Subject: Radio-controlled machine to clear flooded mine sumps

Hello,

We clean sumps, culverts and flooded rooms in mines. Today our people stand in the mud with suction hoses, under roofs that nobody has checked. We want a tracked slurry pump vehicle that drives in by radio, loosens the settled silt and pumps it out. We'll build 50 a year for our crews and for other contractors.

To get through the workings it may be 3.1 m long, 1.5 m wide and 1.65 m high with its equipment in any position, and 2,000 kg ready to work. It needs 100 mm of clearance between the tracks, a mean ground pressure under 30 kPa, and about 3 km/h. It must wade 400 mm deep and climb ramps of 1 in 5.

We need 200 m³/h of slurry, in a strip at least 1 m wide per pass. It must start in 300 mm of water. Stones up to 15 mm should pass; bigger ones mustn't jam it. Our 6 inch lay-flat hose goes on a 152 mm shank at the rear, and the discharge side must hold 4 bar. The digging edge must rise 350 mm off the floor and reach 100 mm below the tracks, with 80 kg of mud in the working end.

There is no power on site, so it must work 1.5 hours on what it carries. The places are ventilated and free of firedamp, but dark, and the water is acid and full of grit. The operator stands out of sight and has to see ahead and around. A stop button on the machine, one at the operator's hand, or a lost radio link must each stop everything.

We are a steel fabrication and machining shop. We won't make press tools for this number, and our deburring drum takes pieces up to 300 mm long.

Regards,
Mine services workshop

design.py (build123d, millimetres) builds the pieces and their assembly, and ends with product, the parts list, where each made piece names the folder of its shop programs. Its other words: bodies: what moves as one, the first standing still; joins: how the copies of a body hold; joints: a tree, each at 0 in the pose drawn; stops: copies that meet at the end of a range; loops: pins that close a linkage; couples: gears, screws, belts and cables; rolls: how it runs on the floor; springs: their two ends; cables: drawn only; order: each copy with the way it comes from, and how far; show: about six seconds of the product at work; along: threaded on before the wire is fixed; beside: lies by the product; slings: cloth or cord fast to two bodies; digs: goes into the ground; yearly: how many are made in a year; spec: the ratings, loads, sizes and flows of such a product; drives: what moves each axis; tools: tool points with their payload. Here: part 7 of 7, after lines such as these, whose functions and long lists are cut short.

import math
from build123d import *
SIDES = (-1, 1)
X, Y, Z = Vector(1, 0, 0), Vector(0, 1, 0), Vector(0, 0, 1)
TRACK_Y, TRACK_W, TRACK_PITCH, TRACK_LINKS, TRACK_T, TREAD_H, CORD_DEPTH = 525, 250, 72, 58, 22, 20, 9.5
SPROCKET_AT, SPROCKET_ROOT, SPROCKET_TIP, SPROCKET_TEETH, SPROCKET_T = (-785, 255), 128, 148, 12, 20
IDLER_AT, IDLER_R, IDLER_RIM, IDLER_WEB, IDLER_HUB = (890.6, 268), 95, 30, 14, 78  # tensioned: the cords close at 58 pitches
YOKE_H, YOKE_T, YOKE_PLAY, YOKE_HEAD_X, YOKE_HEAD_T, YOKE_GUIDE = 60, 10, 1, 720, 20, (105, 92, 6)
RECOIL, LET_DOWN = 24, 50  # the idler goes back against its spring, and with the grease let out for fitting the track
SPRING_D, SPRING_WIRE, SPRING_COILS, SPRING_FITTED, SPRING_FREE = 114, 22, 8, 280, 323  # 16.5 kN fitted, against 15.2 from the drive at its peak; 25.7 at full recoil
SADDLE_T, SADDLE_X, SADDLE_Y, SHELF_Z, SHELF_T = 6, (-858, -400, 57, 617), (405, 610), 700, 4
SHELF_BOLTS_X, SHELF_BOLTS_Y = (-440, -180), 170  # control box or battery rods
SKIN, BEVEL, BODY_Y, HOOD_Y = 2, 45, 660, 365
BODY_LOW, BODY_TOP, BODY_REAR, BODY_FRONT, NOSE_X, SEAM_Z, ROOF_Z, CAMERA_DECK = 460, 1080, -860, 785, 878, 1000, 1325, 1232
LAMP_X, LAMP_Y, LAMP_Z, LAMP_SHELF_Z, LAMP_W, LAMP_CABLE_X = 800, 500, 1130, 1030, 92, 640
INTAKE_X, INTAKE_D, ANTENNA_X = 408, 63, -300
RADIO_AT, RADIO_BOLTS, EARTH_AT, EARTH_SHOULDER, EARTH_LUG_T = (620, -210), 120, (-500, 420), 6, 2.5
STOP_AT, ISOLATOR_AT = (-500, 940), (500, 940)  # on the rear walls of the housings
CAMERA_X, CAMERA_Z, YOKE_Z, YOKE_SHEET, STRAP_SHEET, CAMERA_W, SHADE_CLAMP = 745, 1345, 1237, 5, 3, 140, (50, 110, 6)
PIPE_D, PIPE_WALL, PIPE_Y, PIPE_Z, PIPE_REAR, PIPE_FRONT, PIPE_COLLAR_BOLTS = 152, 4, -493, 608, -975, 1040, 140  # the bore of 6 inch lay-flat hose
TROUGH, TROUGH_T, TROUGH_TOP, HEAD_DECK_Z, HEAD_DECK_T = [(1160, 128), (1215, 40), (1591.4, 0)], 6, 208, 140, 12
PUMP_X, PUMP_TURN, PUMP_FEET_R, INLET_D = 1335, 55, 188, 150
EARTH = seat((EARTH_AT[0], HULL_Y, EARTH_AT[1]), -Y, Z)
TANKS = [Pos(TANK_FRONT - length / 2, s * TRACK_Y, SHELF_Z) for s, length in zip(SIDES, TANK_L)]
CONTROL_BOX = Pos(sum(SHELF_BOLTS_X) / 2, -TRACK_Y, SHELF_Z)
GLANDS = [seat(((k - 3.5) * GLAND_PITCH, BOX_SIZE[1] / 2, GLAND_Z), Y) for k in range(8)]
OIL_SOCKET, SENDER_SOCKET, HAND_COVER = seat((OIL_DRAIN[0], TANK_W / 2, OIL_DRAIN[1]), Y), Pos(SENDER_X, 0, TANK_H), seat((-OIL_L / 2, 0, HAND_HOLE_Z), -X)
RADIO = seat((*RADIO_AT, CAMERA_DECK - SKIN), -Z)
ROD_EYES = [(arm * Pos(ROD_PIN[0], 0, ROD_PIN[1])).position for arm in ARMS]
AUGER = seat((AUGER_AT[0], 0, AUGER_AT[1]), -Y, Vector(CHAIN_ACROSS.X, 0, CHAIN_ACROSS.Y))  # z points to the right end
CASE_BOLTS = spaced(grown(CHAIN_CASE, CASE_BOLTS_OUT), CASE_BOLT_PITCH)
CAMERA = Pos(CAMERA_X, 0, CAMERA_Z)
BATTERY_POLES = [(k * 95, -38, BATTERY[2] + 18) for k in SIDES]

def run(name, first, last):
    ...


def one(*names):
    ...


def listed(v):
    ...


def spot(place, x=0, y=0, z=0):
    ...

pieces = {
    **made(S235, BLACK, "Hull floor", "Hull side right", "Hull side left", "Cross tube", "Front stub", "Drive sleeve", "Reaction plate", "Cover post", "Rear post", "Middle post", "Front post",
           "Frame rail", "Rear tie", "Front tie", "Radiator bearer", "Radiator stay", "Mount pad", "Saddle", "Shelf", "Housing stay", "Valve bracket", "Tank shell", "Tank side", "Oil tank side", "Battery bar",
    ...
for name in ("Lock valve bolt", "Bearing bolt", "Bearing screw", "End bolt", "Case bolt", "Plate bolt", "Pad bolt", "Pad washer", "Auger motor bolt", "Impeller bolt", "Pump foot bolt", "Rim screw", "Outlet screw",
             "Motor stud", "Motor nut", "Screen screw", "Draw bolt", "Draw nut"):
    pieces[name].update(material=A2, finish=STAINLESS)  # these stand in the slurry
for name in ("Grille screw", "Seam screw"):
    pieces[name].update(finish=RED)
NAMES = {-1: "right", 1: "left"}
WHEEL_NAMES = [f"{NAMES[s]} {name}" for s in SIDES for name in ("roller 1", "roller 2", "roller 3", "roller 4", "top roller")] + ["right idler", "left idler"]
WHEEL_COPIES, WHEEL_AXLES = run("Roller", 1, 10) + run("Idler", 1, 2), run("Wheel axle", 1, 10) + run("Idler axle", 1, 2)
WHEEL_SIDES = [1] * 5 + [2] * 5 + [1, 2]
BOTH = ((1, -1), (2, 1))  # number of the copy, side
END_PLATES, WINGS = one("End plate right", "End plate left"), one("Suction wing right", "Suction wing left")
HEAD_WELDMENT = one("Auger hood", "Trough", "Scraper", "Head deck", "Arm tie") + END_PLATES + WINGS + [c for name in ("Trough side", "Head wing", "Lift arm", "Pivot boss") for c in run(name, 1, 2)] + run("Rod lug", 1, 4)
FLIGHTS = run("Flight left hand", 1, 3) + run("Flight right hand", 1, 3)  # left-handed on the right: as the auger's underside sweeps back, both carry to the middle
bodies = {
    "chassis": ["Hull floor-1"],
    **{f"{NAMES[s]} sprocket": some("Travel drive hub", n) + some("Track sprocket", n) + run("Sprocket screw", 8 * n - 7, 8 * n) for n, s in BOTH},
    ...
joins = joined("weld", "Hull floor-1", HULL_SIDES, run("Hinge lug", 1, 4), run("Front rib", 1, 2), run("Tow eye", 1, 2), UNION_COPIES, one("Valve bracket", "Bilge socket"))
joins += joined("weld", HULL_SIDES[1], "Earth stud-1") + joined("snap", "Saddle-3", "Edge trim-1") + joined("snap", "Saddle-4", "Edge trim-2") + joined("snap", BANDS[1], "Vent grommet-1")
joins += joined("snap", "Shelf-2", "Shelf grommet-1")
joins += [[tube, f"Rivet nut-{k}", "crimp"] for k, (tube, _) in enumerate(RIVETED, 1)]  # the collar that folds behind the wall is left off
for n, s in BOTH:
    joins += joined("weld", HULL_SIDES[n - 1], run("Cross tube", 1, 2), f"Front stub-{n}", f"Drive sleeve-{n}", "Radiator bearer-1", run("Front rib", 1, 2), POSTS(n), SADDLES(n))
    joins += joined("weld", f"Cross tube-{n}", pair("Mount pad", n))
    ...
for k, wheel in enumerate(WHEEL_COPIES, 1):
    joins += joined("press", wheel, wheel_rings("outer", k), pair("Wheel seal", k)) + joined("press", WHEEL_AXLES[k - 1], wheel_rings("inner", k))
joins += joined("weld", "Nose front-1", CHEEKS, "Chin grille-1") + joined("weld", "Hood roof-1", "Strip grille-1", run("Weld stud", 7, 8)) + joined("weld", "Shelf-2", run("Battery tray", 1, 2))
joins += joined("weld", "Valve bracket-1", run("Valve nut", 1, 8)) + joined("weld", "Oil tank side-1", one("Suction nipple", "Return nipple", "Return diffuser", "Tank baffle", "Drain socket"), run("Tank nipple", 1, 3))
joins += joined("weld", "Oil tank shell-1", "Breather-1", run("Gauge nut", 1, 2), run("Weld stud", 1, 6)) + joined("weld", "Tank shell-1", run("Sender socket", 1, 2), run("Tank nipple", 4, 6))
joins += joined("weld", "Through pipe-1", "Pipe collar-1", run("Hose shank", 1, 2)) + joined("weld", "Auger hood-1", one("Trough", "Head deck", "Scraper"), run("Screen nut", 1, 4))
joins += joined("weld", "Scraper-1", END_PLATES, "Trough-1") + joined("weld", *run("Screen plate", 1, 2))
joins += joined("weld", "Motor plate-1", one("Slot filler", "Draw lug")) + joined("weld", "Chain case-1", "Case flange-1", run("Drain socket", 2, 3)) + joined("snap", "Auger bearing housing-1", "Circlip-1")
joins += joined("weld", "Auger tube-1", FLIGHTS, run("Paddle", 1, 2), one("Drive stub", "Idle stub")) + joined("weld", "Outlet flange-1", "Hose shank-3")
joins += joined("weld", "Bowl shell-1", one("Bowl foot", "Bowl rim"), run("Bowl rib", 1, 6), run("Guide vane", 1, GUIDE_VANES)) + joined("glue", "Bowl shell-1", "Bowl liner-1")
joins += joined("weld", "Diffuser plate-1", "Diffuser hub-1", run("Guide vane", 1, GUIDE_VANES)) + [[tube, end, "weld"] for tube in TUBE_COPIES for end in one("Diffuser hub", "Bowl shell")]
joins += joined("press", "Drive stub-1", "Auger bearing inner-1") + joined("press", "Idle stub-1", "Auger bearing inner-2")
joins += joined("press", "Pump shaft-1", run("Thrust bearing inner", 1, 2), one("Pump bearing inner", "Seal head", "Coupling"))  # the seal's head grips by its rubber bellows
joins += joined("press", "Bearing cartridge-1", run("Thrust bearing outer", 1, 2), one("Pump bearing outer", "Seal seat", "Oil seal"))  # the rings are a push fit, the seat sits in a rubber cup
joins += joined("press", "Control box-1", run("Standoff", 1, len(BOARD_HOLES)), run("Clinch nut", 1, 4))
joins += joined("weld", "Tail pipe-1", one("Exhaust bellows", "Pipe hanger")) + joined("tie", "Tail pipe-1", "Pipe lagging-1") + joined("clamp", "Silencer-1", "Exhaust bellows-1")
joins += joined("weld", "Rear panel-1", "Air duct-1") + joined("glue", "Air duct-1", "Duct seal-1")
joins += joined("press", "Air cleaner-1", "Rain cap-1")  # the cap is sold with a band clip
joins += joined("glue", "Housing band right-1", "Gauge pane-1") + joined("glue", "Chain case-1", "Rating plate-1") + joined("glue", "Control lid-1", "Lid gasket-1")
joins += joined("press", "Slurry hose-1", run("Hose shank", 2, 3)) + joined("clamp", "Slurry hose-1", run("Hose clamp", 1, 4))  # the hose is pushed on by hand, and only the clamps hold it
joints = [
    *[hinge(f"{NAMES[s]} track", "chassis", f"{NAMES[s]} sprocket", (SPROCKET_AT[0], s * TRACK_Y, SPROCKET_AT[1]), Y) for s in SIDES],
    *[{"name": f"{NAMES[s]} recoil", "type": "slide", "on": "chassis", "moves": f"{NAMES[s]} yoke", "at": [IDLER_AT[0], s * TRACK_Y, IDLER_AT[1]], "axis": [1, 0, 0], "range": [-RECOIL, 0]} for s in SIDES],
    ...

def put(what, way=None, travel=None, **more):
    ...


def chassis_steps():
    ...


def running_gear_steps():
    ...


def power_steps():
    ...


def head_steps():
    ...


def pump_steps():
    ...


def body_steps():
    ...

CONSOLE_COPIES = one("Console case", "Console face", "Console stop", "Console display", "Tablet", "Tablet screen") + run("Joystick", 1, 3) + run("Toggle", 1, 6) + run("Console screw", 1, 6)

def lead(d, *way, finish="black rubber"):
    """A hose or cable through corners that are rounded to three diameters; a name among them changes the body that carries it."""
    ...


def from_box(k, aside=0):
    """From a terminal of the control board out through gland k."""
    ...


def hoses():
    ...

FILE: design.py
def wires():
    poles = [Vector(x, TRACK_Y, SHELF_Z + SKIN + 4) + Vector(pole) for x in SHELF_BOLTS_X for pole in BATTERY_POLES]
    fuses, earth, lug = poles[3] + Vector(0, -62, -5), (-420, 135, 480), spot(EARTH, 34, 0, EARTH_SHOULDER + 5)
    stop, isolator = (Vector(BODY_REAR + 48, *at) for at in (STOP_AT, ISOLATOR_AT))
    sender, plug = spot(TANKS[1] * SENDER_SOCKET, z=21), spot(CONTROL_BOX * GLANDS[-1], z=55)
    rise = lambda k, z: from_box(k) + [(from_box(k)[-1][0], from_box(k)[-1][1], z)]
    under_engine = lambda aside: from_box(0, aside) + [(-415 + aside, -345, 700), (-415 + aside, -345, 420), (-415 + aside, 190, 420)]
    lamp = lambda s: [(600, s * LAMP_Y, 1040), (LAMP_CABLE_X, s * LAMP_Y, 1042), (LAMP_CABLE_X, s * LAMP_Y, LAMP_Z), (LAMP_X - 104, s * LAMP_Y, LAMP_Z)]
    radio = lambda x, y, out=0: spot(RADIO, x * (45 + out), y, 30)
    return [
        lead(10, poles[1], poles[1] + Z * 34, poles[2] + Z * 34, poles[2], finish="red rubber"),
        lead(10, poles[0], poles[0] + Z * 45, (-740, 500, 950), isolator + Z * 5), lead(10, isolator - Z * 5, (-740, 495, 925), (-640, 340, 720), (-440, 200, 500), Vector(earth) - X * 20),  # minus
        lead(5, isolator - Y * 6, (-765, 494, 940), (-670, 345, 700), (-530, 200, 440), (-530, -190, 440), (-530, -195, 760), (-500, -195, 760)),  # the alternator's field
        lead(10, Vector(earth) - X * 40, (-460, 230, 480), (-480, 280, 560), lug + Z * 106, lug),  # earth strap
        lead(10, fuses + X * 10, fuses + Vector(10, -70, 0), (-75, 340, 700), (-160, 230, 575), (-160, 190, 575), (-110, 190, 575), finish="red rubber"),  # starter
        lead(7, (-110, 170, 545), (-392, 170, 545), (-392, 170, 432), (-392, -170, 432), (-392, -170, 600), (-320, -195, 760), (-350, -195, 760), finish="red rubber"),  # alternator
        lead(4.5, *under_engine(-2.5), (-400, 330, 480), (-95, 350, 700), fuses + Vector(-10, -70, 0), fuses - X * 10, finish="red rubber"),
        lead(4.5, *under_engine(2.5), (-412, 190, earth[2]), earth),
        lead(7, *rise(1, 900), (-700, -420, 930), (-760, *STOP_AT), stop),
        lead(8, *from_box(2), (-355, -260, 660), (-355, -160, 660)),
        lead(8, *rise(3, 1018), (590, -318, 1018), (590, -260, 740), (632, -220, 740)),
        lead(8, *rise(4, 1062), (385, -200, 1062), (385, 0, 900), (385, 0, 660)), lead(6, (420, 0, 660), (420, 0, 740), (580, 95, 740), (600, 120, 740), (632, 120, 740)),
        lead(7, *rise(5, 1031), (480, -335, 1031), (560, -335, 1031), (560, -440, 1031), *lamp(-1)),
        lead(7, *rise(6, 1050), (380, 300, 1050), (430, 335, 1031), (430, 450, 1031), sender - X * 50, sender - X * 20), lead(7, sender + X * 20, sender + X * 60, *lamp(1)),
        # The hood carries the radio and all that hangs on it, and comes off with its one lead unplugged.
        lead(7, *from_box(7)[:2], spot(CONTROL_BOX * GLANDS[-1], z=-11)),
        lead(8, plug, plug + Y * 35, (plug.X, plug.Y + 35, 1150), (440, -260, 1150), radio(-1, 25, 60), radio(-1, 25)),
        lead(6, radio(-1, -25), radio(-1, -25, 90), (200, -200, 1250), (ANTENNA_X, 0, 1250), (ANTENNA_X, 0, ROOF_Z - 14)),
        lead(6, radio(1, 25), radio(1, 25, 50), (715, -118, 1200)),
        lead(5, radio(1, -25), radio(1, -25, 25), (720, -150, 1120), (CAMERA_X, 0, 1120), (CAMERA_X, 0, 1200), "camera yoke", (CAMERA_X, 0, 1265), (CAMERA_X, CAMERA_W / 2 + 7, 1265)),
        lead(5, "camera", spot(CAMERA, 0, CAMERA_W / 2 + 32), spot(CAMERA, 0, CAMERA_W / 2 - 30))]


def driven(mm):
    return {"roll": mm, **{f"{NAMES[s]} track": round(math.degrees(mm / (SPROCKET_ROOT + CORD_DEPTH))) for s in SIDES}}


product = {
    "name": "Tracked mine slurry pump vehicle",
    "yearly": 50,
    "pieces": pieces,
    "bodies": bodies,
    "joins": joins,
    "joints": joints,
    "stops": [stop for n, s in BOTH for stop in ({"joint": f"{NAMES[s]} recoil", "at": 0, "between": [f"Yoke head-{n}", f"Recoil nut-{n}"]},
                                                 {"joint": f"{NAMES[s]} recoil", "at": -RECOIL, "between": [f"Yoke head-{n}", f"Grease tensioner-{n}"]},
                                                 {"joint": f"{NAMES[s]} door", "at": 0, "between": [f"Door-{n}", f"Door pad-{n}"]})],
    "loops": [{"between": [f"{NAMES[s]} rod", "head"], "at": listed(eye), "axis": [0, 1, 0]} for s, eye in zip(SIDES, ROD_EYES)],
    "couples": [{"follows": name, "drive": f"{name.split()[0]} track", "between": [wheel, f"Track sprocket-{n}"], "belt": f"Rubber track-{n}"} for name, wheel, n in zip(WHEEL_NAMES, WHEEL_COPIES, WHEEL_SIDES)]
    + [{"follows": "auger motor", "drive": "auger", "between": ["Motor sprocket-1", "Auger sprocket-1"], "belt": "Roller chain-1"}],
    "rolls": {"along": [1, 0, 0], "wheels": []},
    "springs": [{"copy": f"Recoil spring-{n}", "from": ["chassis", [YOKE_HEAD_X - SPRING_FITTED, s * TRACK_Y, IDLER_AT[1]]], "to": [f"{NAMES[s]} yoke", [YOKE_HEAD_X, s * TRACK_Y, IDLER_AT[1]]]} for n, s in BOTH],
    "slings": [["Slurry hose-1", "chassis", "head"]],
    "drives": [
        *[{"joint": f"{NAMES[s]} track", "by": [f"Travel drive case-{n}", f"Travel drive hub-{n}"], "rated": 1000, "peak": 1200, "speed": 396, "brake": True} for n, s in BOTH],
        {"joint": "lift", "by": ["Cylinder barrel-1", "Cylinder rod-1"], "rated": 7000, "peak": 8000, "speed": 8, "brake": True},
        {"joint": "auger", "by": ["Auger motor case-1", "Auger motor shaft-1"], "rated": 500, "peak": 600, "speed": 690},
        {"joint": "pump", "by": ["Pump motor case-1", "Pump motor shaft-1"], "rated": 210, "peak": 270, "speed": 12000},
        {"joint": "pan", "by": ["Pan drive case-1", "Pan drive hub-1"], "rated": 4, "peak": 6, "speed": 20, "brake": True},
        {"joint": "tilt", "by": ["Tilt drive case-1", "Tilt drive shaft-1"], "rated": 4, "peak": 6, "speed": 10, "brake": True}],
    "tools": [{"on": "Auger hood-1", "at": listed(AUGER.position), "payload_kg": 80}],
    "digs": HEAD_WELDMENT[:3] + END_PLATES + WINGS + FLIGHTS + run("Paddle", 1, 2) + run("Trough side", 1, 2) + run("Screen plate", 1, 2) + run("Screen screw", 3, 4) + run("Screen nut", 3, 4)
    + one("Chain case", "Case gasket", "Motor plate", "Case flange") + run("Case bolt", 1, len(CASE_BOLTS)) + run("Drain socket", 2, 3) + run("Drain plug", 2, 3),
    "beside": CONSOLE_COPIES,
    # Oil. The closed loop gives the slurry pump's motor 132 l/min (2,000 rpm) at 235 bar for its rated torque, 58 kW at the flywheel. The load-sensing pump gives 58 l/min:
    # 38 to the auger (115 rpm) and 10 to the tracks while it dredges, 16 kW at 175 bar; or 28 to each track in travel, or 8 to the lift. With 7 kW for charge pump, fan and alternator that is 81 of 85 kW.
    # That pump destrokes at 210 bar (1,200 N m on a track), below both banks' reliefs. Only the sections' own limiters hold the auger to 140 bar (600 N m) and the lift to 180, and they spill no working oil.
    # Only that pump and the 26 l/min of charge oil draw on the tank: at most 84 l/min, 0.85 m/s in the suction port, and 31 s of rest.
    # Air. The fan draws 2.2 m3/s through the front and side grilles and blows it through radiator, duct and rear panel; 70 kW warm it by 27 K.
    # Engine. Its governor takes its speed from the control board over SAE J1939 (idle to start, 2,200 rpm to work), and sends back speed, load, oil pressure and coolant temperature.
    # Below 2,100 rpm the board takes back the closed-loop pump's stroke, so that thick slurry slows the impeller and never stalls the engine.
    # Rails. 24 V: two 12 V 45 Ah batteries in series and the 40 A alternator. Minus goes through the isolator to the engine's earth stud, and by a strap to the hull; a contact of the isolator opens the
    # alternator's field first. Plus goes through the fuse block, at 250 A to starter, alternator and the engine's own fused harness, and at 15 A to the control board (gland 1, with its own minus
    # from the earth stud; the board's mounting pads are on no net). Two 15 kW suppressors in series hold a load dump under 50 V, and each CAN pair has a TVS array at its terminal. 5 V 0.3 A: the board's regulator.
    # Coil rail, 24 V 8 A: from the board's fuse through two force-guided relays in series. Each relay is held, over a 0.5 A fuse, by one stop relay of the radio and one contact of the stop button (gland 2),
    # so that either stop, or a lost link, centres spools and swash plate, sets the brakes and ends the ignition without the processor. The processor reads their break contacts before a start.
    # High-side drivers on the board, each behind a very fast 2 A fuse on a 3 A track, each load with its return to minus, so that a chafed lead starts nothing and burns nothing: ignition and starter relay
    # (gland 3, with the engine's CAN); right track, left track and lift, two 0.8 A coils each (gland 4); the closed-loop pump's control and the auger's two coils (gland 5); right and left lamp,
    # 0.9 A each (glands 6 and 7, the latter with the fuel sender). The travel brakes open with the drives' own oil pressure; for towing, the drives are disconnected at their hubs.
    # Hood socket: 24 V 1.8 A over a 3 A fuse, CAN, and the stop channels' feed and two returns. From the radio, 24 V and CAN go to the pan drive, and with Ethernet through its hub to the tilt drive,
    # whose slip ring passes 24 V and Ethernet to the camera by the lead in the hollow tilt shaft.
    "cables": hoses() + wires(),
    "order": chassis_steps() + running_gear_steps() + power_steps() + head_steps() + body_steps() + pump_steps() + [put(CONSOLE_COPIES, Z, 500)],
    "show": [
        {"move": {"lift": 22, "pan": 70, "tilt": 15}, "seconds": 1.5},
        {"move": {**driven(300), "pan": -50}, "seconds": 1.5},
        {"move": {"lift": 0, "pan": 0, "tilt": -30, "auger": 180}, "seconds": 1.5},
        {"move": {**driven(550), "auger": 1080, "pump": 3600}, "seconds": 2.5, "steady": True}],
    "spec": {"grams": 1500000,
             "volts": 24,
             "flows": [{"of": "water", "bar": 4, "in": [PUMP_X, 0, HEAD_DECK_Z - HEAD_DECK_T / 2], "out": [PIPE_REAR + 10, PIPE_Y, PIPE_Z], "bore": 30}]},
}
